**Hand-over after the visit: piloted test aircraft**

A research institute flies piloted control experiments at several sites. It wants a single-seat electric multicopter with an open cockpit that its own people can wire up, modify and repair. They will take 20 a year.

What they need:

- One pilot of 90 kg, belted in, boarding from the side and leaning on the frame with full weight.
- Hover for 0.18 h (just under 11 minutes) with that pilot, on no more than 32 kW.
- Their chargers and test supplies are 88.8 V nominal, so the aircraft must be too.
- Rotor speed of at most 2400 rpm at full thrust. Their noise measurements are set up for that.
- Ready to fly, rotors included, it must stand in a netted bay of 5.5 by 4.5 m.
- Between sites it travels in a closed trailer: 3.0 m long, 1.6 m wide and 1.4 m high inside. Getting it to that size must need no tools, with the rotors left on and the wiring connected.
- Six people carry it in, so no more than 170 kg without the pilot.
- Losing one battery or one flight computer must still leave power and control for a landing.
- The pilot needs a stop within reach that cuts every motor. Letting it go must not restart anything.
- They fly outdoors in dry weather from a hard pad, but a shower may catch it on the ground.

On our side: we are a welded-frame and machining shop. Twenty a year won't carry moulds or press tools, and all welding is done by hand, so joints must be easy to cut and to reach.

**Design reasoning**

**How much air to move**

I budget 130 kg for the aircraft with its batteries. With the pilot that is 220 kg, or 2158 N. Ideal hover power is T^1.5/√(2ρA). Six rotors of 1.5 m sweep 10.6 m², which gives 19.7 kW ideal, so 32 kW from the batteries asks for 61 % overall. That is reasonable. Four rotors of the same size need √1.5 times as much, 39 kW, and fail the brief. Four of 1.84 m have the area, but each must then lift half as much again on its arm, and losing one brings the aircraft down. With six I can stop the opposite rotor too and still have four lifting. I take six.

The blades are chosen for 360 N at 1700 rpm and 720 N at 2400 rpm. Peak torque is 54 N m, or 13.6 kW at 2400 rpm, inside the motor's 15 kW peak. At 33 rpm per volt the motor would run to 2930 rpm on 88.8 V, so it drives the propeller directly, without a reducer.

**A kite instead of a star**

Six arms from one hub, far enough apart for these discs, are about 1.6 m long. Full thrust puts 720 × 1.6 = 1150 N m into each root. In 60 × 60 × 3 tube (12.4 cm³) that is 93 MPa, at a joint where six welds meet and welded 6061 yields at about 115 MPa. So I spread the roots. One straight cross beam carries both side rotors. Two front arms run 25° off the nose and are held by struts and pillars; two rear arms run 54° off the tail. Even if the cross beam carried its rotors alone, its middle sees 720 × 1.218 = 877 N m, or 71 MPa. The closest discs, the front pair, are 74 mm apart. Over the discs it measures about 4.65 by 3.94 m.

**Getting it into the trailer**

Detachable arms would mean unplugging power leads at every trip, so the arms fold. The front pair swings aft and the rear pair forward, on upright pins. That leaves no room at roof level for the side arms, which hang down beside the cockpit on level pins. Folded, with the roof-level blades turned fore and aft so that front and rear ones pass each other, it is about 1.43 m wide over the feet and 2.72 m long over the blades.

Each hinge is two identical collars with a fork on one face and a tongue on the other. One pair of knuckles has the pivot, the other a 10 mm lock bolt, 95 mm away. On a side arm 720 N × 0.737 m = 531 N m presses the collars' upper edges together and pulls on the pivot, 81 mm below them, with 6.6 kN, or 42 MPa in double shear. On a front arm the collars' upper edges press together and both pins pull: 423 N m over 31.5 mm is 13.4 kN, so 43 MPa each. An R-clip keeps the bolt in, and both come out by hand. The collars are 7075, milled from billet with a broached bore; 240 a year don't justify a die, and one shape serves all twelve places.

The leads cross on the pivot's side, laced in waves. The folds draw out 100, 57 and 82 mm of the 120, 75 and 90 mm of slack at front, side and rear. A printed ASA liner keeps them off the sawn edge and the rivet tails.

**The cockpit is as wide as its batteries**

Three packs let me lose one. They are the heaviest thing aboard after the pilot, so they lie under the legs instead of behind the seat, where they would pull the balance aft. Three abreast take 240 mm, which sets 250 mm between two flat side frames. These are mostly 60 × 30 × 2 tube. Round tube would be as light but needs a coped end at every joint; rectangular tube needs a saw cut and gives flat faces for gussets. The seat back reclines 35°. The pan lies on the lower rails, in the corner they make with the rear pillars, about 920 mm below the roof.

Tubes are 6061-T6, sawn and TIG-welded. The frame's sheets are 5052, laser-cut and folded where needed. The seat back is 3 mm, because its wings carry the side boards that the pilot leans on.

The legs are four loops of 40 × 4 tube with 80 mm bends. Each root takes about 125 N m per g: 125/3.71 cm³ = 34 MPa in the leg. Thick stubs reach 50 mm into the legs to carry bending past the welds, and 6 mm doublers spread it into the frame.

**Rotor drives**

The stator sits on a turned base and the magnet ring hangs from a bell. Two 6004 bearings carry the shaft. The lower one takes 720 N of thrust to a shoulder, against a static rating of about 5 kN; the upper one slides, and a wave spring below it loads the pair. A 4 mm pedestal lifts the motor so that the front ones pass over the inner arms when folded. Stators, magnet rings, propellers, controllers and packs are bought; bases, bells and shafts are turned and milled.

**Supply and stop**

Each pack holds 88.8 V × 27 Ah, together 7.2 kWh. Using 80 % gives 5.75 kWh, or 0.18 h at 32 kW. All motors at peak draw 6 × 170 = 1020 A, or 340 A a pack, through a 400 A fuse and a 500 A contactor each. With one pack out, the flight controllers hold the total to 800 A.

Supply pairs of 25 mm² run up the rear pillars and through the roof tubes, with rubber at each port. Each motor controller lies inside its arm, screwed to the tube as its heat sink. Each contactor's coil has its own 12 V converter and its own pole of the stop button. It closes only with the key held at start, so releasing the stop closes nothing. Two flight controllers have separate feeds, and every motor controller hears both.

**Building and opening it up**

One side frame is welded flat, then the ties, belly and tray, then the other side. Seat back and side beams follow. The roof is welded on a table and set on the pillars; side pillars, struts and legs come after it, then paint. Inner collars go on and looms are drawn in through hand holes. Outer arms arrive complete with motors. Packs go in from above, and the seat pan goes on once they are plugged in. A motor lifts off whole, its plug passing a 44 mm hole.

**Check against the brief**

- Pilot, 90 kg, seated or leaning on the side boards: designed for 900 N; to be recalculated and tested with 1.5 × 900 = 1350 N, and the seat at 4 g, 3600 N. The belt has two lap and two shoulder anchors; their strength isn't shown and must be calculated, then pull-tested.
- Mass, 170 kg: met on paper, as drawn. The pieces add up to about 135 kg, over my budget, and cables add about 16, so I expect 151 kg. Larger rotors and motors, new legs, guards and a parachute come on top. Hover power allows only 158 kg, so whatever they add beyond 7 kg must be saved elsewhere, first on the frame.
- Hover power, 32 kW: missed. At 241 kg it is 32 × (241/220)^1.5 = 36.7 kW. The rotors must grow to 1.5 × 36.7/32 = 1.72 m, on longer arms, and further with every kilogram added. Discs of 1.8 m, 74 mm apart, already fill the bay at 5.46 by 4.5 m; on 32 kW they carry 220 × (1.8/1.5)^(2/3) = 248 kg, or 158 kg without the pilot.
- Hover time, 0.18 h: missed for the same reason; 5.75/36.7 = 0.157 h, about 9.4 minutes. At 32 kW it is 5.75/32 = 0.18 h with nothing to spare, so power and time must be measured in hover with the new rotors.
- 88.8 V: met, 24 cells × 3.7 V in each pack.
- 2400 rpm: not shown. The motors could run faster, so their controllers must be given this limit; thrust at that speed to be tested.
- Bay: met as drawn, 4.65 by 3.94 m; the larger rotors nearly fill it, so their layout must be drawn and measured.
- Trailer: met as drawn, 2.72 by 1.43 by 1.25 m, without tools, rotors and wiring in place; to be checked again with the longer blades and arms, the higher legs and the guards folded.
- One pack lost: 36.7 kW from two packs is 207 A each, within their fuses; to be tested in tethered flight, as is losing a flight controller.
- Stop: met by the circuit; the button is on the left console, beside the pilot's thigh.
- Shower: drains and rubber covers; to be tested.

Weak spots: the rigid legs stand only about 4 g, which I estimate as 0.9 m/s of sink, so the flight controllers must be set to hold touchdown to 0.5 m/s; that setting is still to be made. The belly clears the ground by about 20 mm. The legs need shock absorbers and more height, sized for an emergency landing; the trailer leaves 0.15 m. The rear rotors carry about 415 N in hover, so their motors give 54 × 415/720 = 31 N m against 30 rated; their temperature needs watching, and larger rotors need stronger motors. Four rotors can lift 2880 N against 2364 N, but I don't claim full attitude control after losing one, and there is no parachute. One must be added, and landing on four rotors worked out and shown on a tether with ballast. The side discs start 468 mm from the centreline, within reach of a raised hand. A mesh guard on each roof edge must keep it out. The folded blades lie over these edges, so the guards must fold down by hand for the trailer, and how is still to be worked out.

Not yet in the model that follows, and all holding up its release:

1. Redraw legs, guards and parachute.
2. Fix rotors, motors and arms for the mass with these, at most 158 kg; redo mass, bay and folding.
3. Set the rotor speed and touchdown limits; load-test the seat, belt anchors and side boards; measure thrust, hover power and hover time; land on four rotors, on two packs and on one flight controller; spray it with water.

design.py (build123d, millimetres) builds the pieces and their assembly, and ends with product, the parts list, where each made piece names the folder of its shop programs. Part 1 of 5:

FILE: design.py
"""Single-seat electric multicopter with six folding arms. x is to the pilot's left, y aft, z up; the origin is on the floor under the cross beam."""

import math
from dataclasses import dataclass, replace

from build123d import *


X, Y, Z = Vector(1, 0, 0), Vector(0, 1, 0), Vector(0, 0, 1)
UP = (Align.CENTER, Align.CENTER, Align.MIN)
DOWN = (Align.CENTER, Align.CENTER, Align.MAX)

TUBING, SHEETING, BILLET, SPRING_WIRE = "aluminium 6061-T6", "aluminium 5052-H32", "aluminium 7075-T6", "stainless spring steel 301"
STAINLESS_BAR, STAINLESS_SHEET, BOLT_STEEL = "stainless steel 303", "stainless steel 304", "alloy steel 42CrMo4"  # the last as quenched and tempered bar

# Tube sections: width, height, wall
ARM, ARM_WALL = 60, 3
ARM_TUBE = (ARM, ARM, ARM_WALL)
FRAME_WIDTH, FRAME_DEPTH, POST_DEPTH, WALL = 30, 60, 50, 2
TUBE_30, TUBE_25, TUBE_20, TUBE_12, TUBE_FLAT = (30, 30, WALL), (25, 25, WALL), (20, 20, WALL), (12, 12, 1.5), (40, 20, WALL)
LEG_TUBE, STUB_TUBE, LEG_TIE_TUBE, HOOP_TUBE = (40, 4), (40, 10), (FRAME_DEPTH, FRAME_WIDTH, 4), (20, WALL)
SHEET = 2

# Roof and arms; the left half is given and the right half is its mirror image
ARM_Z = 1125
ROOF_Z = ARM_Z - ARM / 2
FRONT_TIP, FRONT_SPLAY, FRONT_OUTER = (820, -1618), 25, 665
SIDE_TIP, SIDE_OUTER = 1296, 815
REAR_CORNER, REAR_SPLAY, REAR_INNER, REAR_OUTER = (130, 1090), 54, 360, 586
RAIL_X, FRONT_RAIL_Y, ROOF_TIE_Y = 309, -349, 1055

# Side frames: the outer corners (y, z) of each ring of mitred tubes
FRAME_IN = 125
FRAME_OUT, FRAME_X = FRAME_IN + FRAME_WIDTH, FRAME_IN + FRAME_WIDTH / 2
RECLINE = 35
PILLAR_TOP, HEEL_Z = (1053, ROOF_Z), 100
KNEE, CHIN, NOSE_FOOT, NOSE_TOP, BROW, APEX = (-135, 282), (-633, 122), (-939, 286), (-958, 596), (-554, 982), (-200, 1155)
PILLAR_END_Y = -130
DECK_START, DECK_SLOPE = (-70, 417), 15.5
DRAIN, DRAIN_FROM_CORNER = 8, 11  # at the low points of the frames and side beams

# Side beams: the lower edge (y, z) of the zigzag and the depth of each length
SIDE_OUT = 315
SIDE_IN, SIDE_X = SIDE_OUT - FRAME_WIDTH, SIDE_OUT - FRAME_WIDTH / 2
ZIGZAG, ZIGZAG_DEPTHS, BOARD_RAKE = [(421, 386), (-160, 386), (-336, 324), (-522, 426), (-756, 344)], (80, 55, 40, 40), 28
NOSE_BEAM_END = (FRAME_OUT, -902, 312)
STRAIGHT_PILLAR = ((SIDE_X, -374, 382), (379, 0, ROOF_Z))
CRANKED_PILLAR = ((SIDE_X, -548, 458), (SIDE_X, -362, 862), (222, -340, ROOF_Z))
STRUT_FOOT, STRUT_FROM_HINGE = (FRAME_OUT, -893, 619), 126

# Legs: the corners of the centre line
LEG_RADIUS, STUB, FOAM, FOAM_SEAM = 80, 70, 12.5, 2
SPIGOT = (31.6, 50)  # each stub reaches so far into its leg, and carries the bending past their weld
DOUBLER_THICK, LONG_DOUBLER, SHORT_DOUBLER = 6, (104, 70), (70, 52)  # they lead each root's moment, 125 N m a g, into the tube's flanges
ROOT_X, LEG_TIE_DOWN, HEEL_TIE_ALONG = FRAME_OUT + DOUBLER_THICK, 840, 38  # the ties take that moment across to the other leg
REAR_LEG = ((ROOT_X, 542, 407), (684, 1035, 33), (684, 629, 33), (ROOT_X, 310, 149))
FRONT_LEG = ((ROOT_X, -155, 305), (327, -412, 36), (392, -735, 16), (ROOT_X, -611, 162))
TIE_WIDTH, TIE_THICK = 5, 1.2

# Seat back, in its own plane: across, and up the slope from the height BACK_Z
BACK_Z, BACK_SHOULDER, BACK_HEM, BACK_FOOT, WING_FOLD, WING_FOOT, WING_TOP = 421, 472, -62, (100, -288), 30, -194, 415
HEAD_APEX, HEAD_RADIUS, HEAD_ROOT, HEAD_STRIP, HOOP_FOOT = 716, 50, (112, 466), 26, 375
BACK_THICK = 3  # its wings carry the side boards, which the pilot leans on to get in
SEAT_POST_X = (116, 24)  # on the heel tie and on the upper leg tie
CHEVRON_TOP, CHEVRON_PITCH, CHEVRON_COUNT, CHEVRON_REACH, CHEVRON_DROP, SLOT = 451, 70, 5, 94, 91, 27
WING_SLOT_ENDS = ((44, 333), (60, 274), (75, 216), (92, 153), (109, 91), (125, 35), (70, 30))
BEND_RADIUS, BEND_K = 3, 0.43

# Belly, along the shin rails from the knee (s) and square to them (n)
BELLY_FLOOR, BELLY_REAR, BELLY_FRONT, BELLY_RAKE, BELLY_FLAP, BELLY_LIP = -114, 11, 492, 59, 232, 70
BELLY_SLOTS, BELLY_SLOT_PITCH, BELLY_SLOT, FLAP_SLOTS, FLAP_SLOT_PITCH, FLAP_SLOT = 11, 41, 24, 5, 29, 15
BELLY_THICK = 3
LID_N, LID_TIE_S, LID_THICK, LID_SCREW_X, FLOOR_THICK, FLOOR_RIM, FLOOR_RADIUS = 86, (-10, 501), 0.8, 90, 4, 26, 6
PACK, PACK_PITCH, PACK_GAP, PACK_GRIP, PACK_HANDLE = (78, 466, 165), 81, 3, (62, 120, 36), (18, 10)
CRUSH_PAD, PACK_PAD, PACK_GUIDE = (64, 450, 25), 10, 2.5
PACK_SOCKET, PACK_SOCKET_Z, PACK_PLUG, PACK_POLE, CHARGE_SOCKET, CHARGE_SOCKET_Z = (44, 14, 20), 119, (50, 20, 30), 12, (26, 10, 14), 90

# Seat pan and what lies under it, in the seat's plane: z = 0 is the top of the lower rails, and they meet the pillars at y = SEAT_REAR
SEAT_REAR, PAN_THICK, PAN_Y, PAN_LIP, PAN_SCREW_Y = 380, 4, (-109, 375), 34, (0, 170, 340)
PAN_HALF, PAN_HIPS_Y, PAN_KNEE_Y = 180, (50, 150, 345), -38
GUARD_THICK, GUARD_HALF, COMB_THICK, COMB_HALF, COMB_SQUEEZE = 3, 121, 6, 124.5, 0.5
TRAY_Z, TRAY_Y, TRAY_LIP, TRAY_WALL = -84, (-34, 330), 14, 36
PACK_LEAD_Z, PAIR_X, PAIR_Z = (-27, -44, -62), (30, 55, 80), -15  # where the leads pass the combs: a pack's plus, minus and signal; the arms' pairs
CONTACTOR_X, CONTACTOR_Y, TERMINAL, TERMINAL_HIGH, FUSE_SPAN = (-76, 0, 76), 119, 14, 48, 60
BAR, PLUS_BAR_Y, MINUS_BAR_Y, BAR_POST, BAR_POST_X = (238, 36, 6), 141, 178, 20, 70
LUG_X, PACK_LUG_X, LUG_ROW = (35, 70, 105), (-38, 38, 109), 8
LUG, PACK_LUG = (12, 3, 30, 11), (18, 4, 40, 14)  # the palm's width and thickness, from the eye to the barrel's end, the barrel
PRECHARGE_Y, BOARD_Y, CONVERTER_X, SENSOR_X = 75, 285, (-80, 0, 80), 40
UNIT_SCREW_PITCH, STANDOFF, BOARD_THICK = 30, 8, 1.6
INTERLOCK, HUB, BOARD_RIM, CHANNEL_PITCH = (216, 70), (100, 64), 5, 70
CONTROL_WAY_Y, CONTROL_LOOM, CLIP_HIGH = (275, -25), 2.5, 7  # where the consoles' leads go into a lower rail and come out of it; the radius they lie on, and their height in a clip

# Harness and consoles
BELT_UP, BELT_BOSS, BELT_SHANK, BELT_TAP = -240, (30, 30), (24.8, FRAME_WIDTH + 2), ((10, 31), (8.5, 36))  # the lap belt's anchors: up the seat back; diameters and lengths
BELT_SLEEVE, SLEEVE_FLANGE, BELT_PLATE, WEBBING, BELT_REACH, BUCKLE = (10.5, 18, 3), (28, 2), 2.5, (48, 1.5), 220, (70, 12, 56)
BELT_SWING = 54.4  # from the pan up to the seat back's wings
HARNESS_DOWN, HARNESS_LUG, HARNESS_EYE = 374, (70, 6, 5), -48  # the shoulder straps' anchors: down the pillar, the lug's root, and its eye behind the pillar's axis
CONSOLE, CONSOLE_Y, CONSOLE_END, CONTROL_X = (60, 160, 60), 160, 30, 257  # width, length and wall; level with the side boards' tops
STICK_Y, KEY_Y, STOP_Y, CONTROL_HOLE, CONTROL_KEYWAY = 130, 205, 130, 22.3, (3.2, 24.1)  # hole and keyway to IEC 60947-5-1

# Avionics in the roof
HUB_Y, CONTROLLER_X, CONTROLLER_Y, CONTROLLER, CONTROLLER_SCREWS, RADIO = 100, 70, 180, (94, 44, 14), (70, 26), (56, 34, 16)
COVER, COVER_Y, COVER_WALL, COVER_BOSS, COVER_NOTCH = (270, 190, 48), 135, 2.5, (120, 80), (20, 40)
ANTENNA_X, DISPLAY, DISPLAY_Z, LOOM_Z, SEAL_THICK, SEAL_SQUEEZE = 80, (120, 38, 12), 23, ARM_Z + 3, 6, 2.5

# Hinge collars
COLLAR, COLLAR_BORE, COLLAR_LENGTH = 66, 60.2, 60
PAD_Y, PAD_LENGTH = 37, 29  # the thick wall under each knuckle, for a bending moment of 530 N m at full thrust
PIN_Y, KNUCKLE_R, KNUCKLE_RUN, KNUCKLE_HALF, FORK_HALF, TONGUE_HALF = 47.5, 10, 20, 24.9, 13, 12.9
KNUCKLE_BLEND, KNUCKLE_FOOT, LEAD_IN = 7.5, 24, 0.5
PIN, BUSH, BUSH_LENGTH, PIN_SHOULDER, PIN_THREAD, PIN_WASHER = 10, 12, 25, 50, 8, 1.6
WINDOW, WINDOW_X, WINDOW_R = (25, 44), 30, 9
SIDE_NOTCH, KNUCKLE_NOTCH = ((51, 11), (60, 16)), ((30, 13), (45, 13), (60, 28))
SIDE_RIVETS, KNUCKLE_RIVETS = ((9.5, 11), (50, 22)), ((37, 21.5),)
RIVET, RIVET_HOLE, RIVET_LENGTH = 4.8, 4.9, 12
LOCK_HEAD, LOCK_NECK, LOCK_NOSE = (16, 12), 11, (7, 31, 37)  # diameter and height; the nose's diameter, start and end
LINER_BORE, LINER_BODY, LINER_RIM, LINER_RIB, LINER_LENGTH = (43, 37.6, 8), (47.4, 41, 10), (53.7, 5.5), 8, 56  # the body clears the rivets before they are set
BUFFER, BUFFER_ALONG, CORD, CORD_TURNS = (25, 6), (347, 680), 5, 5
CLIP_Z, CLIP_WIRE, CLIP_HOLE, CLIP_ENDS = 27, 2.5, 2.8, (-40, 14)  # it comes off with 15 to 35 N
CLIP_LOOP, CLIP_HUMP, CLIP_HOOK, CLIP_LEAD = 5, (PIN + CLIP_WIRE) / 2, 35, 8  # radii of loop and hump, angle of the hook, length of its lead-in
CLIP_LEG = math.sqrt(CLIP_ENDS[0] ** 2 + CLIP_LOOP**2 - (CLIP_HUMP - CLIP_LOOP) ** 2)
CLIP_SLOPE = math.degrees(math.atan2(CLIP_LOOP, -CLIP_ENDS[0]) - math.atan2(CLIP_HUMP - CLIP_LOOP, CLIP_LEG))

# Arm tips
MOTOR_FROM_TIP, ESC_FROM_TIP, ESC, ESC_SCREWS = 78, 285, (170, 44, 26), (140, 28)  # controller
ESC_PLUG, ESC_PLUG_X, ESC_SOCKET, PLUG_WAY = (22, 32, 16), 55, (14, 24, 9), (80, 42, 20)  # each under a long hand hole
LAMP_PLUG, LAMP_SOCKET, LAMP_SOCKET_Z = (12, 12, 10), (6, 8, 6), 14  # in the controller's outer end
LEAD_WAY, LEAD_WAY_FROM_MOTOR, PHASE_PITCH, HALL_LEAD = 44, 64, 7.6, (3, 8)  # the motor's plug passes it; the Hall lead's diameter, and its distance from the phases
KEY_HOLE, TIP_DRAIN, ARM_DRAIN = 14, 34, (700, -12)
ARROW_FROM_TIP, ARROW, ARROW_BAR, ARROW_THICK, ARROW_RIVETS, ARROW_RIVET, ARROW_RIVET_LENGTH = (112, 240), (88, 56), 33, 1, (9, 31), 3.2, 8
CAP_FLANGE, CAP_HIGH, CAP_BOSS, CAP_SPIGOT, CAP_SCREW = 8, 22, 42, (53.6, 3), (21, 23)
FINS, FIN, FIN_ROOT, FINS_LEFT_OUT, FINS_JOINED, BEZEL_FIN = 16, 2.2, 2.6, (45, 135), (67.5, 112.5), (270, 5.6)
BEZEL, BEZEL_SCREW = (42, 33, 1.5), -22.5
LENS, LENS_SEAT, LAMP_BOARD, LAMP_SCREW, LAMP_LEAD, LAMP_WAY = 36, 12, 33, 11.5, -10, 8
CLEAT, CLEAT_HORN, CLEAT_EYE, CLEAT_RIVET, CLEAT_Y = (60, 14, 4), (10, 28, 14), (6, 9), 21, (-313, 590)

# Motors, heights above the flange's underside
MOTOR_D, MOTOR_BOLTS, MOTOR_PLATE = 140, (48, 36), (53, 8)
BASE_FLANGE, TOWER_D, TOWER_TOP, VENT_R, VENT = 5, 76, 52, 54, 25
PEDESTAL, DOWEL, DOWEL_X, DOWEL_OUT = (80, 4), (4, 10), 32, 2.5  # the pedestal lifts the flange over the inner arm as the front arm folds
MOTOR_TAP, MOTOR_TAP_DRILL, CAP_TAP, CAP_TAP_DRILL = (8, 17), (6.8, 21), (4, 11), (3.3, 14)  # diameter, depth
BEARING, BEARING_Z, WAVE_SPRING, WAVE_ROOM = (20, 42, 12), (8, 40), (34.4, 41.4, 0.5), 2  # 6004
TAB_WASHER, KEYWAY, NUT_HIGH = (26, 36, 1), (4, 18.3), 6  # MB4 and KM4
STATOR_D, STACK, TEETH, POLES = 126, (14, 48), 36, 42
RING_IN, MAGNET, RING_Z = 134, 3.5, (7, 56)
RING_PIN, RING_PINS, RING_PIN_Z = (3, 6), 3, 52.5
BELL_Z, BELL_TOP, PROP_SEAT, PROP_SEAT_D, BELL_VENT_R, BELL_VENT = 56, 62, 66, 60, 48, 22
PILOT, PROP_BOLT_R, PROP_BOLTS, PROP_HUB, CLAMP_DISC = 26, 22, 6, (72, 18), (62, 5)
BASE_VENTS, BELL_VENTS = 8, 6
# Blade sections at even steps from root to tip: chord, pitch angle, thickness, height above the seat
BLADE_ROOT, BLADE_STEP = 28, 58
CAMBER = 0.06  # of the chord, for 360 N at 1700 rpm and 720 N at 2400
BLADE = ((42, 0, 15, 9), (74, 7, 13, 10), (98, 12, 11, 10), (108, 13, 9, 10), (106, 12, 8, 11), (102, 11, 7.5, 12), (96, 10, 7, 13),
         (89, 9.5, 6, 14), (81, 9, 5.5, 15), (73, 8.5, 5, 16), (64, 8, 4.5, 17), (55, 7.5, 4, 17), (46, 7, 3, 17))
WINGLET = (750, 28, 7, 2.5, 2)

# Cables: 50 mm2 from the packs, 25 mm2 to the arms, 16 mm2 phases, signal
PACK_LEAD, POWER, PHASE, SIGNAL, PAIR = 13, 10, 7.5, 5, 5.5
POWER_WAY, GROMMET, CONTROL_WAY = 40, 22, 16
HAND_HOLE, REAR_HAND_HOLES, FRONT_HAND_HOLE = 40, (70, 950), 80  # at each turn of the cables, to draw them in and to look at them
WAVE_LOW, WAVE_HIGH, WAVE_SLOPE, WAVE_FLAT = -16, 19, 66, 42
LANES, SIGNAL_LANE, PILLAR_SLOT_Z, PORT_SLANT, ROOF_LEVEL = (-6, 5, 16), -14, 297, 40, 10


def sin(angle):
    return math.sin(math.radians(angle))


def cos(angle):
    return math.cos(math.radians(angle))


def tan(angle):
    return math.tan(math.radians(angle))


def unit(vector):
    return Vector(vector).normalized()


def flip(vector):
    """The same point or direction on the right-hand side."""
    vector = Vector(vector)
    return Vector(-vector.X, vector.Y, vector.Z)


def meet(a, b, plane):
    """Where the line through a and b passes through a plane."""
    return a + (b - a) * ((plane.origin - a).dot(plane.z_dir) / (b - a).dot(plane.z_dir))


def cut_at(point, normal):
    return Plane(origin=point, z_dir=normal)


def bisector(a, corner, b):
    return cut_at(corner, unit(corner - a) + unit(b - corner))


def reflected(vector, plane):
    return vector - plane.z_dir * (2 * vector.dot(plane.z_dir))


@dataclass(frozen=True)
class Tube:
    """A sawn length along the x axis of its plane; each end has a mitre and a bevel."""

    section: tuple
    plane: Plane
    length: float
    start: tuple
    end: tuple

    def at(self, x, y=0, z=0):
        return self.plane.from_local_coords((x, y, z))

    def face(self, y=0, z=0):
        """The plane of one of the four outer faces."""
        return cut_at(self.at(0, y * self.section[0] / 2, z * self.section[1] / 2), self.plane.y_dir * y + self.plane.z_dir * z)

    def station(self, y):
        """How far along the tube its axis reaches that y."""
        return (y - self.plane.origin.Y) / self.plane.x_dir.Y

    @property
    def ends(self):
        """The normals of the two cuts, pointing into the tube."""
        return [Vector(way, -way * tan(mitre), -way * tan(bevel)).normalized() for way, (mitre, bevel) in ((1, self.start), (-1, self.end))]


@dataclass(frozen=True)
class Bore:
    """A drilled hole: its mouth, the way in, diameter and depth."""

    at: tuple
    along: tuple
    d: float
    depth: float


@dataclass(frozen=True)
class Port:
    """A milled cable way in one wall of a tube: its middle on the outer face, the face's normal, length, width, corner radius and its angle to the tube."""

    at: tuple
    normal: tuple
    length: float
    width: float
    radius: float = 8
    turn: float = 0


def tube(section, a, b, cut_a=None, cut_b=None, across=X):
    """The tube on the line a to b between two cutting planes (square, if left out), its width lying toward `across`."""
    a, b = Vector(a), Vector(b)
    axis = unit(b - a)
    cuts = [cut_a or cut_at(a, axis), cut_b or cut_at(b, axis)]
    start, end = (meet(a, b, cut) for cut in cuts)
    plane = Plane(origin=start, x_dir=axis, z_dir=axis.cross(across))
    angles = [tuple(math.degrees(math.atan(-cut.z_dir.dot(side) / cut.z_dir.dot(axis))) for side in (plane.y_dir, plane.z_dir)) for cut in cuts]
    return Tube(section, plane, (end - start).length, *angles)


def ring(x, corners, depths, first, last, inward=1):
    """Tubes mitred end to end in an upright plane. The corners (y, z) are those of one edge; each mitre runs from there to the other edge's corner."""
    points = [Vector(x, *corner) for corner in corners]
    normals = [unit(b - a).cross(X) * inward for a, b in zip(points, points[1:])]
    cuts = [first]
    for k in range(1, len(depths)):
        before = points[k] + normals[k - 1] * depths[k - 1]
        inner = meet(before, before + points[k] - points[k - 1], cut_at(points[k] + normals[k] * depths[k], normals[k]))
        cuts.append(cut_at(points[k], (inner - points[k]).cross(X)))
    cuts.append(last)
    return [tube((FRAME_WIDTH, depth, WALL), points[k] + normals[k] * (depth / 2), points[k + 1] + normals[k] * (depth / 2), cuts[k], cuts[k + 1]) for k, depth in enumerate(depths)]


def roof_tube(a, b, cut_a=None, cut_b=None):
    return tube(ARM_TUBE, a, b, cut_a, cut_b, Z.cross(Vector(b) - Vector(a)))


def cross_tie(section, middle, across, half=FRAME_IN):
    return tube(section, middle - X * half, middle + X * half, across=across)


def sheet_plane(origin, along, toward):
    """The plane of a gusset: x runs along one welded edge, y toward a point of the other."""
    return Plane(origin=origin, x_dir=along, z_dir=Vector(along).cross(Vector(toward) - Vector(origin)))


# The roof
UNDER_ROOF, FRAME_FACE = cut_at(Z * ROOF_Z, Z), cut_at(X * FRAME_OUT, X)
FRONT_WAY, REAR_WAY = Vector(sin(FRONT_SPLAY), -cos(FRONT_SPLAY), 0), Vector(sin(REAR_SPLAY), cos(REAR_SPLAY), 0)
CORNER = Vector(*REAR_CORNER, ARM_Z)
FRONT_HINGE = Vector(*FRONT_TIP, ARM_Z) - FRONT_WAY * FRONT_OUTER
SIDE_HINGE = Vector(SIDE_TIP - SIDE_OUTER, 0, ARM_Z)
REAR_HINGE = CORNER + REAR_WAY * REAR_INNER
CROSS_BEAM = roof_tube(flip(SIDE_HINGE), SIDE_HINGE)
FRONT_INNER_ARM = roof_tube(FRONT_HINGE, FRONT_HINGE - FRONT_WAY, None, CROSS_BEAM.face(y=-1))
RAIL_ROOT = Vector(RAIL_X, ARM / 2, ARM_Z)
CORNER_MITRE = bisector(RAIL_ROOT, CORNER, REAR_HINGE)
REAR_INNER_ARM = roof_tube(REAR_HINGE, CORNER, None, CORNER_MITRE)
REAR_RAIL = roof_tube(RAIL_ROOT, CORNER, CROSS_BEAM.face(y=1), CORNER_MITRE)
RAIL_NOSE = meet(FRONT_INNER_ARM.at(0, -ARM / 2), FRONT_INNER_ARM.at(1, -ARM / 2), cut_at(Y * FRONT_RAIL_Y, Y))
FRONT_RAIL = roof_tube((RAIL_X, -ARM / 2, ARM_Z), RAIL_NOSE, CROSS_BEAM.face(y=-1), FRONT_INNER_ARM.face(y=-1))
RAIL_INSIDE = REAR_RAIL.face(y=1)
ROOF_TIE = roof_tube((-1, ROOF_TIE_Y, ARM_Z), (1, ROOF_TIE_Y, ARM_Z), cut_at(flip(RAIL_INSIDE.origin), flip(RAIL_INSIDE.z_dir)), RAIL_INSIDE)

# The side frame, its deck rail and the ties between the two frames
HEEL = (PILLAR_TOP[0] - (ROOF_Z - HEEL_Z) * tan(RECLINE), HEEL_Z)
REAR_PILLAR, LOWER_RAIL, SHIN_RAIL, CHIN_RAIL, NOSE_POST, FRONT_PILLAR, BROW_PILLAR = ring(
    FRAME_X, [PILLAR_TOP, HEEL, KNEE, CHIN, NOSE_FOOT, NOSE_TOP, BROW, APEX], [FRAME_DEPTH] * 4 + [POST_DEPTH] + [FRAME_DEPTH] * 2, UNDER_ROOF, cut_at(Y * PILLAR_END_Y, Y))
PILLAR_FRONT = REAR_PILLAR.face(z=1)
KNEE_POST, DECK_RAIL = ring(
    FRAME_X, [(DECK_START[0], 0), DECK_START, (DECK_START[0] - cos(DECK_SLOPE), DECK_START[1] - sin(DECK_SLOPE))], [TUBE_30[1]] * 2, LOWER_RAIL.face(z=1), CHIN_RAIL.face(z=1), -1)
SEAT_CORNER = meet(*[LOWER_RAIL.at(x, -FRAME_X, FRAME_DEPTH / 2) for x in (0, 1)], PILLAR_FRONT)
SEAT = Plane(origin=SEAT_CORNER + LOWER_RAIL.plane.x_dir * SEAT_REAR, x_dir=X, z_dir=LOWER_RAIL.plane.z_dir)
BACK = Plane(origin=meet(Z * BACK_Z, Y + Z * BACK_Z, PILLAR_FRONT), x_dir=X, z_dir=PILLAR_FRONT.z_dir)
SHIN = Plane(origin=(0, *KNEE), x_dir=-X, z_dir=SHIN_RAIL.plane.z_dir)
NOSE = Plane(origin=(0, *NOSE_FOOT), x_dir=X, z_dir=-NOSE_POST.plane.z_dir)
LEG_TIES = [cross_tie(LEG_TIE_TUBE, member.at(x, -FRAME_X, (FRAME_DEPTH - FRAME_WIDTH) / 2 - sunk), member.plane.x_dir)
            for member, x, sunk in ((LOWER_RAIL, HEEL_TIE_ALONG, FRAME_DEPTH - FRAME_WIDTH), (REAR_PILLAR, LEG_TIE_DOWN, TUBE_12[1]))]
HEEL_TIE_TOP, POST_OFFSET = SEAT.offset(FRAME_WIDTH - FRAME_DEPTH), (FRAME_DEPTH - TUBE_12[1]) / 2
POST_LINE = [REAR_PILLAR.at(x, -FRAME_X, POST_OFFSET) for x in (0, LEG_TIE_DOWN)]
SEAT_POST = tube(TUBE_12, meet(*POST_LINE, HEEL_TIE_TOP) + X * SEAT_POST_X[0], POST_LINE[1] + X * SEAT_POST_X[1], HEEL_TIE_TOP)
NOSE_TIE = cross_tie(TUBE_FLAT, NOSE.from_local_coords((0, TUBE_FLAT[1] / 2 + 2, -TUBE_FLAT[0] / 2)), NOSE.z_dir)
DASH_TIE = cross_tie(TUBE_FLAT, Vector(0, *NOSE_TOP) + FRONT_PILLAR.plane.x_dir * (TUBE_FLAT[0] / 2) + FRONT_PILLAR.plane.z_dir * (TUBE_FLAT[1] / 2), FRONT_PILLAR.plane.x_dir)
BELLY_HALF = FRAME_IN - SHEET
LID_TIES = [tube(TUBE_30, SHIN.from_local_coords((-BELLY_HALF, s, LID_N - TUBE_30[1] / 2)), SHIN.from_local_coords((BELLY_HALF, s, LID_N - TUBE_30[1] / 2)), across=SHIN.y_dir) for s in LID_TIE_S]

# The side beams, pillars and nose strut
SILL_WAY = unit(Vector(0, *ZIGZAG[4]) - Vector(0, *ZIGZAG[3]))
SILL_END = Vector(SIDE_X, *ZIGZAG[4]) + SILL_WAY.cross(X) * (ZIGZAG_DEPTHS[3] / 2)
SILL_MITRE = bisector(SILL_END - SILL_WAY, SILL_END, Vector(NOSE_BEAM_END))
SIDE_BOARD, FALLING_BEAM, RISING_BEAM, SILL = ring(SIDE_X, ZIGZAG, ZIGZAG_DEPTHS, cut_at((0, *ZIGZAG[0]), (0, cos(BOARD_RAKE), -sin(BOARD_RAKE))), SILL_MITRE)
NOSE_BEAM = tube(SILL.section, SILL_END, NOSE_BEAM_END, SILL_MITRE, FRAME_FACE, reflected(X, SILL_MITRE))
MID_PILLAR = tube(TUBE_25, *STRAIGHT_PILLAR, RISING_BEAM.face(z=1), UNDER_ROOF)
CRANK_MITRE = bisector(*map(Vector, CRANKED_PILLAR))
DOOR_POST = tube(TUBE_30, *CRANKED_PILLAR[:2], SILL.face(z=1), CRANK_MITRE)
DOOR_HEAD = tube(TUBE_30, *CRANKED_PILLAR[1:], CRANK_MITRE, UNDER_ROOF, reflected(DOOR_POST.plane.y_dir, CRANK_MITRE))
STRUT = tube(TUBE_20, STRUT_FOOT, FRONT_HINGE - FRONT_WAY * STRUT_FROM_HINGE - Z * (ARM / 2), FRAME_FACE, UNDER_ROOF, Y)


def leg_stubs(corners):
    """The two mitred root stubs of a leg; each leans across its own y axis."""
    ends = [(Vector(root), unit(Vector(corner) - Vector(root))) for root, corner in ((corners[0], corners[1]), (corners[3], corners[2]))]
    return [tube(STUB_TUBE, root, root + way * (STUB + SPIGOT[1]), cut_at(X * ROOT_X, X), None, X) for root, way in ends]


def leg_corners(corners):
    first, last = leg_stubs(corners)
    return [first.at(STUB), Vector(corners[1]), Vector(corners[2]), last.at(STUB)]


REAR_STUBS, FRONT_STUBS = leg_stubs(REAR_LEG), leg_stubs(FRONT_LEG)
LONG_DOUBLERS, SHORT_DOUBLERS = ([Plane(origin=(FRAME_OUT, *root[1:]), x_dir=member.plane.x_dir, z_dir=X) for member, root in roots]
                                 for roots in (((REAR_PILLAR, REAR_LEG[0]), (SHIN_RAIL, FRONT_LEG[0])), ((LOWER_RAIL, REAR_LEG[3]), (SHIN_RAIL, FRONT_LEG[3]))))

# Where the sheets lie
DECK = Plane(origin=(0, *DECK_START), x_dir=X, z_dir=DECK_RAIL.plane.z_dir)
BELLY_SIDE = Plane(origin=(FRAME_IN, *KNEE), x_dir=SHIN.y_dir, z_dir=-X)
ARM_EDGE = [FRONT_INNER_ARM.at(x, ARM / 2, ARM / 2 - 3) for x in (0, 1)]
ROOF_GUSSET = sheet_plane(meet(*ARM_EDGE, BROW_PILLAR.face(z=-1)), FRONT_WAY, (FRAME_OUT, *BROW))
GUSSET_TOP = meet(Vector(FRAME_IN + 4, 0, ROOF_Z), Vector(FRAME_IN + 4, 1, ROOF_Z), PILLAR_FRONT)
REAR_GUSSET = sheet_plane(GUSSET_TOP, -REAR_RAIL.plane.x_dir, GUSSET_TOP + REAR_PILLAR.plane.x_dir)
KNEE_GUSSET = sheet_plane((SIDE_IN, *ZIGZAG[2]), RISING_BEAM.plane.x_dir, (FRAME_OUT, -230, 262))
CHEEK_FOOT = [NOSE_BEAM.at(x, FRAME_WIDTH / 2 - SHEET, ZIGZAG_DEPTHS[3] / 2) for x in (0, 1)]
CHEEK = Plane(origin=meet(*CHEEK_FOOT, FRAME_FACE), x_dir=-NOSE_BEAM.plane.x_dir, z_dir=NOSE_BEAM.plane.y_dir)


def wall_holes(section, spots, face, d):
    """Holes through one wall of a tube. face: (1, 0) is +y, (0, -1) is -z; spots: along the tube, and across that face."""
    (y, z), (w, h, wall) = face, section
    return [Bore((x, y * w / 2 if y else side, z * h / 2 if z else side), (0, -y, -z), d, wall + 1) for x, side in spots]


def rivet_spots(level_pins=False):
    """Each face of a tube under a collar, with its rivets; the knuckles stand on the y faces, or on the z faces for level pins."""
    side, knuckle = ([(x, s * y) for x, y in spots for s in (1, -1)] for spots in (SIDE_RIVETS, KNUCKLE_RIVETS))
    return [(face, knuckle if bool(face[0]) != level_pins else side) for face in ((1, 0), (-1, 0), (0, 1), (0, -1))]


def collar_holes(level_pins=False, start=0, way=1):
    return [hole for face, spots in rivet_spots(level_pins) for hole in wall_holes(ARM_TUBE, [(start + way * x, y) for x, y in spots], face, RIVET_HOLE)]


def grid(pitches, x=0, y=0):
    return [(x + i * pitches[0] / 2, y + j * pitches[1] / 2) for i in (-1, 1) for j in (-1, 1)]


def arrow_spots(length):
    return [(length - tip - back, 0) for tip in ARROW_FROM_TIP for back in ARROW_RIVETS]


def key_holes(length):
    """For the motor's screws and their key."""
    return wall_holes(ARM_TUBE, grid(MOTOR_BOLTS, length - MOTOR_FROM_TIP), (0, -1), KEY_HOLE)


def plug_ways(length):
    return [Port((length - ESC_FROM_TIP + s * ESC_PLUG_X, 0, ARM / 2), (0, 0, 1), *PLUG_WAY) for s in (-1, 1)]


def outer_arm_holes(length, level_pins=False):
    motor = length - MOTOR_FROM_TIP
    return (collar_holes(level_pins) + key_holes(length)
            + [hole for side in (1, -1) for hole in wall_holes(ARM_TUBE, arrow_spots(length), (side, 0), ARROW_RIVET + 0.1)]
            + wall_holes(ARM_TUBE, grid(MOTOR_BOLTS, motor), (0, 1), 9)
            + wall_holes(ARM_TUBE, [(motor + s * DOWEL_X, 0) for s in (1, -1)], (0, 1), DOWEL[0] + 0.2)
            + wall_holes(ARM_TUBE, [(motor, 0)], (0, -1), TIP_DRAIN)
            + wall_holes(ARM_TUBE, [(motor - LEAD_WAY_FROM_MOTOR, 0)], (0, 1), LEAD_WAY)
            + wall_holes(ARM_TUBE, grid(ESC_SCREWS, length - ESC_FROM_TIP), (0, -1), 4.5))


def cleat_holes(rail, y, side):
    return wall_holes(ARM_TUBE, [(rail.station(y) + s * CLEAT_RIVET, 0) for s in (1, -1)], (side, 0), RIVET_HOLE)


def drain(member, corner, way):
    """In a tube's underside, by its lower corner (y, z); way is 1 if that is at its start."""
    return wall_holes(member.section, [(member.plane.to_local_coords(Vector(0, *corner)).X + way * DRAIN_FROM_CORNER, 0)], (0, -1), DRAIN)


def under_seat(*ys):
    """Spots on a lower rail, at these places of the seat's plane."""
    return [(LOWER_RAIL.plane.to_local_coords(SEAT.from_local_coords((0, y, 0))).X, 0) for y in ys]


# Holes and cable ways in the welded tubes
BEAM_MIDDLE, ARM_ROOT_X, HUB_PORT_Y = CROSS_BEAM.length / 2, FRONT_INNER_ARM.at(FRONT_INNER_ARM.length).X, 190
POWER_WAYS = [hole for s in (1, -1) for side in (1, -1) for hole in wall_holes(ARM_TUBE, [(BEAM_MIDDLE + s * RAIL_X, 0)], (side, 0), POWER_WAY)]
SIGNAL_WAYS = [hole for side in (-1, 1) for hole in wall_holes(ARM_TUBE, [(BEAM_MIDDLE + s * ARM_ROOT_X, 0) for s in (1, -1)], (side, 0), GROMMET)]
CROSS_BEAM_HOLES = collar_holes(True) + collar_holes(True, CROSS_BEAM.length, -1) + POWER_WAYS + SIGNAL_WAYS
FRONT_INNER_ARM_PORT = Port((FRONT_INNER_ARM.plane.to_local_coords(RAIL_NOSE).X, -ARM / 2, 0), (0, -1, 0), 70, 42)
FRONT_DRAINS = [hole for side in (1, -1) for hole in wall_holes(ARM_TUBE, [ARM_DRAIN], (0, side), KEY_HOLE)]  # the upper one is plugged
FRONT_INNER_ARM_HOLES = collar_holes() + FRONT_DRAINS
FRONT_RAIL_HANDS, REAR_RAIL_HANDS = wall_holes(ARM_TUBE, [(FRONT_HAND_HOLE, 0)], (-1, 0), HAND_HOLE), wall_holes(ARM_TUBE, [(x, 0) for x in REAR_HAND_HOLES], (0, 1), HAND_HOLE)
FRONT_RAIL_HOLES = cleat_holes(FRONT_RAIL, CLEAT_Y[0], 1) + FRONT_RAIL_HANDS
REAR_RAIL_HOLES = cleat_holes(REAR_RAIL, CLEAT_Y[1], -1) + REAR_RAIL_HANDS + wall_holes(ARM_TUBE, [(REAR_RAIL.station(HUB_PORT_Y), 0)], (1, 0), GROMMET)
RAIL_FLOOR = REAR_RAIL.plane.to_local_coords(REAR_PILLAR.plane.origin)
REAR_RAIL_PORT = Port((RAIL_FLOOR.X, RAIL_FLOOR.Y, -ARM / 2), (0, 0, -1), 66, FRAME_WIDTH - 2 * WALL, 7.5, REAR_RAIL.plane.x_dir.get_angle(Y))  # inside the pillar's bore, so that its weld is whole
REAR_PILLAR_PORT = Port(((ROOF_Z - PILLAR_SLOT_Z) / cos(RECLINE), -FRAME_WIDTH / 2, 0), (0, -1, 0), 70, 46)
REAR_PILLAR_HOLES = [hole for side in (1, -1) for hole in wall_holes(REAR_PILLAR.section, [(REAR_PILLAR.plane.to_local_coords(BACK.from_local_coords((0, BELT_UP, 0))).X, 0)], (side, 0), math.ceil(BELT_SHANK[0]))]
CONTROL_WAYS = [hole for y, side in zip(CONTROL_WAY_Y, (-1, 1)) for hole in wall_holes(LOWER_RAIL.section, under_seat(y), (side, 0), CONTROL_WAY)]
LOWER_RAIL_HOLES = wall_holes(LOWER_RAIL.section, under_seat(*PAN_SCREW_Y), (0, 1), 7) + CONTROL_WAYS + drain(LOWER_RAIL, HEEL, 1)
SHIN_RAIL_HOLES, FALLING_BEAM_HOLES = drain(SHIN_RAIL, CHIN, -1), drain(FALLING_BEAM, ZIGZAG[2], -1)
NOSE_BEAM_HOLES = wall_holes(NOSE_BEAM.section, [(NOSE_BEAM.length - 2 * DRAIN_FROM_CORNER, 0)], (0, -1), DRAIN)
LID_TIE_HOLES = wall_holes(TUBE_30, [(BELLY_HALF + s * LID_SCREW_X, 0) for s in (1, -1)], (0, 1), 7)


@dataclass(frozen=True)
class Fold:
    """A bend of a flat blank along the line a to b; the flange lies to the right of it and folds up."""

    a: tuple
    b: tuple
    angle: float
    radius: float = BEND_RADIUS


def allowance(angle, thickness=SHEET, radius=BEND_RADIUS):
    return math.radians(angle) * (radius + BEND_K * thickness)


def setback(angle, thickness=SHEET, radius=BEND_RADIUS):
    """From a folded corner's outer edge back to the bend line in the flat."""
    return (radius + thickness) * tan(angle / 2) - allowance(angle, thickness, radius) / 2


WING_LINE, WING_WIDTH = FRAME_OUT + allowance(WING_FOLD, BACK_THICK) / 2, (SIDE_IN - FRAME_OUT - (BEND_RADIUS + BACK_THICK) * sin(WING_FOLD)) / cos(WING_FOLD)
BACK_FOLDS = [Fold((WING_LINE, WING_FOOT), (WING_LINE, WING_TOP), WING_FOLD), Fold((-WING_LINE, WING_TOP), (-WING_LINE, WING_FOOT), WING_FOLD)]
BELLY_LINES = (BELLY_REAR + setback(90, BELLY_THICK), BELLY_FRONT - setback(BELLY_RAKE, BELLY_THICK))
BELLY_FOLDS = [Fold((-BELLY_HALF, BELLY_LINES[0]), (BELLY_HALF, BELLY_LINES[0]), 90), Fold((BELLY_HALF, BELLY_LINES[1]), (-BELLY_HALF, BELLY_LINES[1]), BELLY_RAKE)]
LID_HALF = BELLY_HALF - 1
LID_SPOTS = [(s * LID_SCREW_X, y) for y in LID_TIE_S for s in (1, -1)]
FLOOR_LINE, FLOOR_ENDS = LID_HALF - setback(90, FLOOR_THICK, FLOOR_RADIUS), (LID_TIE_S[0] - 14, LID_TIE_S[1] + 15)
FLOOR_FOLDS = [Fold((s * FLOOR_LINE, FLOOR_ENDS[s < 0]), (s * FLOOR_LINE, FLOOR_ENDS[s > 0]), 90, FLOOR_RADIUS) for s in (1, -1)]
TRAY_HALF, TRAY_LINES, TRAY_END = FRAME_IN - setback(90), (TRAY_Y[0] + setback(90), TRAY_Y[1] - setback(90)), FRAME_IN - 9
TRAY_SIDE = (TRAY_Y[0] + 9, TRAY_Y[1] - 9)
TRAY_FOLDS = [Fold((-TRAY_END, TRAY_LINES[0]), (TRAY_END, TRAY_LINES[0]), 90), Fold((TRAY_END, TRAY_LINES[1]), (-TRAY_END, TRAY_LINES[1]), 90),
              Fold((TRAY_HALF, TRAY_SIDE[0]), (TRAY_HALF, TRAY_SIDE[1]), 90), Fold((-TRAY_HALF, TRAY_SIDE[1]), (-TRAY_HALF, TRAY_SIDE[0]), 90)]
PAN_ANGLES, PAN_LIP_HALF = (round(SEAT.y_dir.get_angle(-SHIN.z_dir)), round(SEAT.y_dir.get_angle(BACK.y_dir))), (LID_HALF - 1, FRAME_OUT - 5)  # its lips lie along the lid tie and the seat back
PAN_LINES = [y - way * setback(angle, PAN_THICK, FLOOR_RADIUS) for y, angle, way in zip(PAN_Y, PAN_ANGLES, (-1, 1))]
PAN_FOLDS = [Fold((way * half, y), (-way * half, y), angle, FLOOR_RADIUS) for y, half, angle, way in zip(PAN_LINES, PAN_LIP_HALF, PAN_ANGLES, (-1, 1))]
CONSOLE_LINE, CONSOLE_HALF, CONSOLE_CLEAR = CONSOLE[0] - setback(90), CONSOLE[1] / 2 - setback(90), (CONSOLE[0] - 9, CONSOLE[1] / 2 - 9)
CONSOLE_FOLDS = [Fold((CONSOLE_LINE, -CONSOLE_CLEAR[1]), (CONSOLE_LINE, CONSOLE_CLEAR[1]), 90),
                 Fold((0, -CONSOLE_HALF), (CONSOLE_CLEAR[0], -CONSOLE_HALF), 90), Fold((CONSOLE_CLEAR[0], CONSOLE_HALF), (0, CONSOLE_HALF), 90)]

# Places in the power tray, as (x, y)
FEED_X, TAP_LENGTH, PACK_X = 10, 26, (-PACK_PITCH, 0, PACK_PITCH)
FUSE_POST_Y, ARM_POST_Y = CONTACTOR_Y - TERMINAL - FUSE_SPAN, PLUS_BAR_Y + LUG_ROW + FUSE_SPAN
ARM_LUG_X, RETURN_LUG_X = ([s * (x - shift) for s in (1, -1) for x in LUG_X] for shift in (0, LUG_X[0] / 2))
UNIT_SCREWS = [(x + s * UNIT_SCREW_PITCH / 2, y) for x, y in [*[(x, CONTACTOR_Y) for x in CONTACTOR_X], (0, PRECHARGE_Y), *[(x, 0) for x in CONVERTER_X]] for s in (1, -1)]
FUSE_POSTS, ARM_POSTS, BAR_POSTS = [(x, FUSE_POST_Y) for x in CONTACTOR_X], [(x, ARM_POST_Y) for x in ARM_LUG_X], [(s * BAR_POST_X, MINUS_BAR_Y - LUG_ROW) for s in (1, -1)]
SENSOR_SCREWS = [(SENSOR_X, s * UNIT_SCREW_PITCH / 2) for s in (1, -1)]
INTERLOCK_SCREWS, HUB_SCREWS = (grid([side - 2 * BOARD_RIM for side in size], 0, y) for size, y in ((INTERLOCK, BOARD_Y), (HUB, HUB_Y)))
PLUS_BAR_TAPS = [(x, LUG_ROW, 6) for x in ARM_LUG_X]  # with the thread's size
MINUS_BAR_TAPS = [(x, LUG_ROW, 6) for x in RETURN_LUG_X] + [(x, -LUG_ROW, 8) for x in PACK_LUG_X]
ROOF_SCREWS = [*[spot for s in (1, -1) for spot in grid(CONTROLLER_SCREWS, s * CONTROLLER_X, CONTROLLER_Y)], *[(0, CONTROLLER_Y + s * UNIT_SCREW_PITCH / 2) for s in (1, -1)]]
COVER_SCREWS = [(s * COVER_BOSS[0], COVER_Y + t * COVER_BOSS[1]) for s in (1, -1) for t in (1, -1)]
PLATE_ENDS = (-MOTOR_BOLTS[0] / 2 - 12, MOTOR_FROM_TIP - CAP_SPIGOT[1] - 0.5)


def drill(bores):
    """Cuts holes in the part that is being built."""
    for size in sorted({(bore.d, bore.depth) for bore in bores}):
        with Locations(*[Plane(origin=bore.at, z_dir=bore.along) for bore in bores if (bore.d, bore.depth) == size]):
            Cylinder(size[0] / 2, size[1], align=UP, mode=Mode.SUBTRACT)

def sawn(member, bores=(), *ports):
    """A length of tube with both ends cut, then drilled and slotted."""
    *outside, wall = member.section
    spare = 2 * sum(outside)
    with BuildPart() as part:
        with BuildSketch(Plane.YZ.offset(-spare)):
            if len(outside) == 1:
                Circle(outside[0] / 2)
                Circle(outside[0] / 2 - wall, mode=Mode.SUBTRACT)
            else:
                Rectangle(*outside)
                Rectangle(outside[0] - 2 * wall, outside[1] - 2 * wall, mode=Mode.SUBTRACT)
        extrude(amount=member.length + 2 * spare)
        for x, normal in zip((0, member.length), member.ends):
            split(bisect_by=cut_at((x, 0, 0), normal), keep=Keep.TOP)
        drill(bores)
        for port in ports:
            with BuildSketch(Plane(origin=port.at, x_dir=X, z_dir=port.normal)):
                RectangleRounded(port.length, port.width, port.radius, rotation=port.turn)
            extrude(amount=-wall, mode=Mode.SUBTRACT)
    return part.part


def other_hand(shape):
    with BuildPart() as part:
        add(shape)
        mirror(about=Plane.XZ, mode=Mode.REPLACE)
    return part.part


def outline(*corners, mode=Mode.ADD):
    """Adds a polygon to the open sketch; a corner (x, y, r) is rounded."""
    with BuildSketch() as shape:
        with BuildLine():
            Polyline(*[corner[:2] for corner in corners], close=True)
        make_face()
        for x, y, *radius in corners:
            if radius:
                fillet(shape.vertices().sort_by_distance((x, y, 0))[0], radius[0])
    face = shape.face()
    add(face if face.normal_at().Z > 0 else -face, mode=mode)


def slot(a, b, width):
    """Cuts a round-ended slot between two centres in the open sketch."""
    SlotCenterPoint((Vector(a) + Vector(b)) / 2, b, width, mode=Mode.SUBTRACT)


def pierce(spots, d):
    with Locations(*spots):
        Circle(d / 2, mode=Mode.SUBTRACT)


def plate(flat, thickness=SHEET, folds=()):
    """A blank cut from sheet, with its flanges folded up."""
    with BuildPart() as part:
        base = flat
        for fold in folds:
            along = unit(Vector(fold.b) - Vector(fold.a))
            out, zone = along.cross(Z), allowance(fold.angle, thickness, fold.radius)
            start = Vector(fold.a) - out * (zone / 2)
            hinge = Axis(start + Z * (thickness + fold.radius), -along)
            flange = flat.split(cut_at(start + out * zone, out), Keep.TOP)
            base = Sketch([base.split(cut_at(start, out), Keep.BOTTOM)])
            with BuildSketch(Plane(origin=start, x_dir=along, z_dir=out)) as edge:
                Rectangle((Vector(fold.b) - Vector(fold.a)).length, thickness, align=Align.MIN)
            revolve(axis=hinge, revolution_arc=fold.angle)
            add(extrude(flange, thickness, dir=Z, mode=Mode.PRIVATE).moved(Pos(-out * zone)).rotate(hinge, fold.angle))
        extrude(base, thickness, dir=Z)
    return part.part


def turned(*corners):
    """A body of revolution about z, from its half section (radius, height)."""
    with BuildPart() as part:
        with BuildSketch(Plane.XZ):
            with BuildLine():
                Polyline(*corners, close=True)
            make_face()
        revolve(axis=Axis.Z)
    return part.part


def bent_line(corners, radius):
    with BuildLine() as line:
        FilletPolyline(*corners, radius=radius)
    return line.wire()


def hose(path, outside, inside, seam=None):
    """A tube along a path; seam is the side on which it is slit."""
    start, heading = path @ 0, path % 0
    with BuildPart() as part:
        with BuildSketch(Plane(origin=start, x_dir=heading.cross(seam).cross(heading) if seam else None, z_dir=heading)):
            Circle(outside / 2)
            Circle(inside / 2, mode=Mode.SUBTRACT)
            if seam:
                Rectangle(outside, FOAM_SEAM, align=(Align.MIN, Align.CENTER), mode=Mode.SUBTRACT)
        sweep(path=path)
    return part.part


# The roof


def make_cross_beam():
    return sawn(CROSS_BEAM, CROSS_BEAM_HOLES)


def make_front_inner_arm():
    return sawn(FRONT_INNER_ARM, FRONT_INNER_ARM_HOLES, FRONT_INNER_ARM_PORT)


def make_rear_inner_arm():
    return sawn(REAR_INNER_ARM, collar_holes())


def make_front_rail():
    return sawn(FRONT_RAIL, FRONT_RAIL_HOLES)


def make_rear_rail_left():
    return sawn(REAR_RAIL, REAR_RAIL_HOLES, REAR_RAIL_PORT)


def make_rear_rail_right():
    return other_hand(make_rear_rail_left())


def make_roof_tie():
    return sawn(ROOF_TIE)


# The side frames and their ties


def make_rear_pillar_left():
    return sawn(REAR_PILLAR, REAR_PILLAR_HOLES, REAR_PILLAR_PORT)


def make_rear_pillar_right():
    return other_hand(make_rear_pillar_left())


def make_lower_rail_left():
    return sawn(LOWER_RAIL, LOWER_RAIL_HOLES)


def make_lower_rail_right():
    return other_hand(make_lower_rail_left())


def make_shin_rail():
    return sawn(SHIN_RAIL, SHIN_RAIL_HOLES)


def make_chin_rail():
    return sawn(CHIN_RAIL)


def make_nose_post():
    return sawn(NOSE_POST)


def make_front_pillar():
    return sawn(FRONT_PILLAR)


def make_brow_pillar_left():
    """Its upper end is notched round the front inner arm."""
    with BuildPart() as part:
        add(sawn(BROW_PILLAR))
        with Locations(BROW_PILLAR.plane.location.inverse() * FRONT_INNER_ARM.plane.location * Pos(0, ARM / 2, -ARM / 2)):
            Box(FRONT_INNER_ARM.length, 2 * ARM, 2 * ARM, align=(Align.MIN, Align.MAX, Align.MIN), mode=Mode.SUBTRACT)
    return part.part


def make_brow_pillar_right():
    return other_hand(make_brow_pillar_left())


def make_knee_post():
    return sawn(KNEE_POST)


def make_deck_rail():
    return sawn(DECK_RAIL)


def make_seat_post_left():
    """Stands behind the seat back's open foot, and takes the push of the pilot's hips."""
    return sawn(SEAT_POST)


def make_seat_post_right():
    return other_hand(make_seat_post_left())


HEAD_SLOPE = math.degrees(math.atan2(HEAD_ROOT[0], HEAD_APEX - HEAD_ROOT[1]))
HOOP_X, HOOP_APEX, HOOP_RADIUS = FRAME_IN - HOOP_TUBE[0] / 2, HEAD_APEX - HOOP_TUBE[0] / 2 / sin(HEAD_SLOPE), HEAD_RADIUS - HOOP_TUBE[0] / 2
HOOP_HALF = [Vector(HOOP_X, y) for y in (HOOP_FOOT, HOOP_APEX - HOOP_X / tan(HEAD_SLOPE))]
HOOP_CORNERS = [*HOOP_HALF, Y * HOOP_APEX, *map(flip, HOOP_HALF[::-1])]


def make_head_hoop():
    """The headrest's rim, behind its edge; the feet lie along the pillars."""
    return hose(bent_line(HOOP_CORNERS, HOOP_RADIUS), HOOP_TUBE[0], HOOP_TUBE[0] - 2 * HOOP_TUBE[1])


def make_leg_tie():
    return sawn(LEG_TIES[0])


def make_flat_tie():
    return sawn(NOSE_TIE)


def make_lid_tie():
    return sawn(LID_TIES[0], LID_TIE_HOLES)


# The side beams, pillars and struts


def make_side_board():
    return sawn(SIDE_BOARD)


def make_falling_beam():
    return sawn(FALLING_BEAM, FALLING_BEAM_HOLES)


def make_rising_beam():
    return sawn(RISING_BEAM)


def make_sill_left():
    return sawn(SILL)


def make_sill_right():
    return other_hand(make_sill_left())


def make_nose_beam_left():
    return sawn(NOSE_BEAM, NOSE_BEAM_HOLES)


def make_nose_beam_right():
    return other_hand(make_nose_beam_left())


def make_mid_pillar_left():
    return sawn(MID_PILLAR)


def make_mid_pillar_right():
    return other_hand(make_mid_pillar_left())


def make_door_post_left():
    return sawn(DOOR_POST)


def make_door_post_right():
    return other_hand(make_door_post_left())


def make_door_head_left():
    return sawn(DOOR_HEAD)


def make_door_head_right():
    return other_hand(make_door_head_left())


def make_strut_left():
    return sawn(STRUT)


def make_strut_right():
    return other_hand(make_strut_left())


# The legs. The bender leaves square ends, so each is welded to a mitred stub

SPIGOT_PROFILE = [(SPIGOT[0] / 2 - 1, STUB + SPIGOT[1]), (SPIGOT[0] / 2, STUB + SPIGOT[1] - 1), (SPIGOT[0] / 2, STUB), (STUB_TUBE[0] / 2, STUB)]


def stub(member):
    """Thick-walled, as the weld at its root halves the metal's strength."""
    with BuildPart() as part:
        add(sawn(member))
        with BuildSketch():
            outline(*[(x, r) for r, x in SPIGOT_PROFILE[:-1]], (STUB, STUB_TUBE[0]), (member.length, STUB_TUBE[0]))
        revolve(axis=Axis.X, mode=Mode.SUBTRACT)
    return part.part


def make_rear_upper_stub():
    return stub(REAR_STUBS[0])


def make_rear_lower_stub():
    return stub(REAR_STUBS[1])


def make_knee_stub():
    return stub(FRONT_STUBS[0])


def make_chin_stub():
    return stub(FRONT_STUBS[1])


def doubler_flat(size):
    with BuildSketch() as flat:
        RectangleRounded(*size, 12)
    return flat.sketch


def make_long_doubler():
    return plate(doubler_flat(LONG_DOUBLER), DOUBLER_THICK)


def make_short_doubler():
    return plate(doubler_flat(SHORT_DOUBLER), DOUBLER_THICK)


def leg_line(corners, side=1):
    return bent_line([point if side > 0 else flip(point) for point in leg_corners(corners)], LEG_RADIUS)


def make_rear_leg_left():
    return hose(leg_line(REAR_LEG), LEG_TUBE[0], LEG_TUBE[0] - 2 * LEG_TUBE[1])


def make_rear_leg_right():
    return hose(leg_line(REAR_LEG, -1), LEG_TUBE[0], LEG_TUBE[0] - 2 * LEG_TUBE[1])


def make_front_leg_left():
    return hose(leg_line(FRONT_LEG), LEG_TUBE[0], LEG_TUBE[0] - 2 * LEG_TUBE[1])


def make_front_leg_right():
    return hose(leg_line(FRONT_LEG, -1), LEG_TUBE[0], LEG_TUBE[0] - 2 * LEG_TUBE[1])


# Where the foam and its ties lie, as shares of a leg's length
REAR_WRAP, REAR_TIES, FRONT_WRAP, FRONT_TIES = (0.4, 0.72), (0.455, 0.55, 0.65), (0.03, 0.52), (0.07, 0.25, 0.45)


def wrap(corners, side, span):
    return hose(leg_line(corners, side).trim(*span), LEG_TUBE[0] + 2 * FOAM, LEG_TUBE[0], Vector(side, 0, 1))


def make_rear_wrap_left():
    return wrap(REAR_LEG, 1, REAR_WRAP)


def make_rear_wrap_right():
    return wrap(REAR_LEG, -1, REAR_WRAP)


def make_front_wrap_left():
    return wrap(FRONT_LEG, 1, FRONT_WRAP)


def make_front_wrap_right():
    return wrap(FRONT_LEG, -1, FRONT_WRAP)


def make_cable_tie():
    """Drawn 0.8 into the foam."""
    inside = LEG_TUBE[0] / 2 + FOAM - 0.8
    with BuildPart() as part:
        Cylinder(inside + TIE_THICK, TIE_WIDTH)
        with Locations((inside + 3.5, 0)):
            Box(6, 8, TIE_WIDTH + 2)
        Cylinder(inside, TIE_WIDTH + 2, mode=Mode.SUBTRACT)
    return part.part


# The sheets


def chevron_slot(top, width, mode=Mode.SUBTRACT):
    for side in (1, -1):
        SlotCenterPoint((side * CHEVRON_REACH / 2, top - CHEVRON_DROP / 2), (0, top), width, mode=mode)


def seat_back_flat():
    wing, edge = FRAME_OUT + allowance(WING_FOLD, BACK_THICK), FRAME_OUT - 1
    with BuildSketch() as flat:
        half = [(BACK_FOOT[0], BACK_HEM, 15), (*BACK_FOOT, 8), (edge, BACK_FOOT[1], 5), (edge, WING_FOOT), (wing + 8, WING_FOOT), (wing + WING_WIDTH, -105), (wing + WING_WIDTH, 37),
                (wing + 52, WING_TOP - 35, 30), (wing + 12, WING_TOP), (edge, WING_TOP), (edge, BACK_SHOULDER, 8), (*HEAD_ROOT, 10)]
        outline(*half, (0, HEAD_APEX, HEAD_RADIUS), *[(-x, *rest) for x, *rest in half[::-1]])
        outline((0, HEAD_APEX - HEAD_STRIP / sin(HEAD_SLOPE), HEAD_RADIUS - HEAD_STRIP), (-96, 436, 12), (0, CHEVRON_TOP + 70, 22), (96, 436, 12), mode=Mode.SUBTRACT)
        outline((0, 128, 5), (-100, 30, 8), (100, 30, 8), mode=Mode.SUBTRACT)
        for k in range(CHEVRON_COUNT):
            chevron_slot(CHEVRON_TOP - k * CHEVRON_PITCH, SLOT)
        for up in (-9, -36):
            slot((-BACK_FOOT[0], up), (BACK_FOOT[0], up), 14)
        for side in (1, -1):
            for out, up in WING_SLOT_ENDS:
                slot((side * (wing + 30), up + (out - 30) * tan(43)), (side * (wing + out), up), SLOT)
            for up in (-14, -43, -72):
                slot((side * (wing + 30), up), (side * (wing + 122), up), 20)
            outline((side * (wing + 20), -96, 5), (side * (wing + 20), -166, 5), (side * (wing + 134), -96, 5), mode=Mode.SUBTRACT)
    return flat.sketch


def make_seat_back():
    return plate(seat_back_flat(), BACK_THICK, BACK_FOLDS)


def make_strap_trim():
    """A rubber channel round the top chevron, through which the shoulder straps pass"""
    with BuildPart() as part:
        for grow, low, high, mode in ((LIP, -1, 0, Mode.ADD), (0, 0, BACK_THICK, Mode.ADD), (LIP, BACK_THICK, BACK_THICK + 1, Mode.ADD), (-1, -1, BACK_THICK + 1, Mode.SUBTRACT)):
            with BuildSketch(Plane.XY.offset(low)):
                chevron_slot(CHEVRON_TOP, SLOT + 2 * grow, Mode.ADD)
            extrude(amount=high - low, mode=mode)
    return part.part


def roof_gusset_flat():
    brow = ROOF_GUSSET.to_local_coords(Vector(FRAME_OUT, *BROW))
    with BuildSketch() as flat:
        outline((8, 0), (660, 0), (660, 8), (314, 150, 45), (brow.X, brow.Y), (8, 8 * brow.Y / brow.X))
        outline((88, 28, 5), (274, 28, 5), (159, 74, 6), mode=Mode.SUBTRACT)
        outline((172, 86, 6), (322, 28, 12), (418, 28, 5), (210, 110, 8), mode=Mode.SUBTRACT)
        outline((220, 121, 6), (462, 28, 12), (554, 28, 5), (256, 144, 8), mode=Mode.SUBTRACT)
    return flat.sketch


def make_roof_gusset():
    return plate(roof_gusset_flat())


def rear_gusset_flat():
    foot = REAR_GUSSET.to_local_coords(GUSSET_TOP + REAR_PILLAR.plane.x_dir * 345)
    with BuildSketch() as flat:
        outline((0.4, 0), (385, 0), (385, 8), (312, 24, 60), (foot.X + 8, foot.Y - 5), (foot.X + 0.4, foot.Y))
        for top, end in ((124, (102, 84)), (192, (143, 142)), (258, (185, 200))):
            slot((top, 34), end, SLOT + 6)
    return flat.sketch


def make_rear_gusset():
    return plate(rear_gusset_flat())
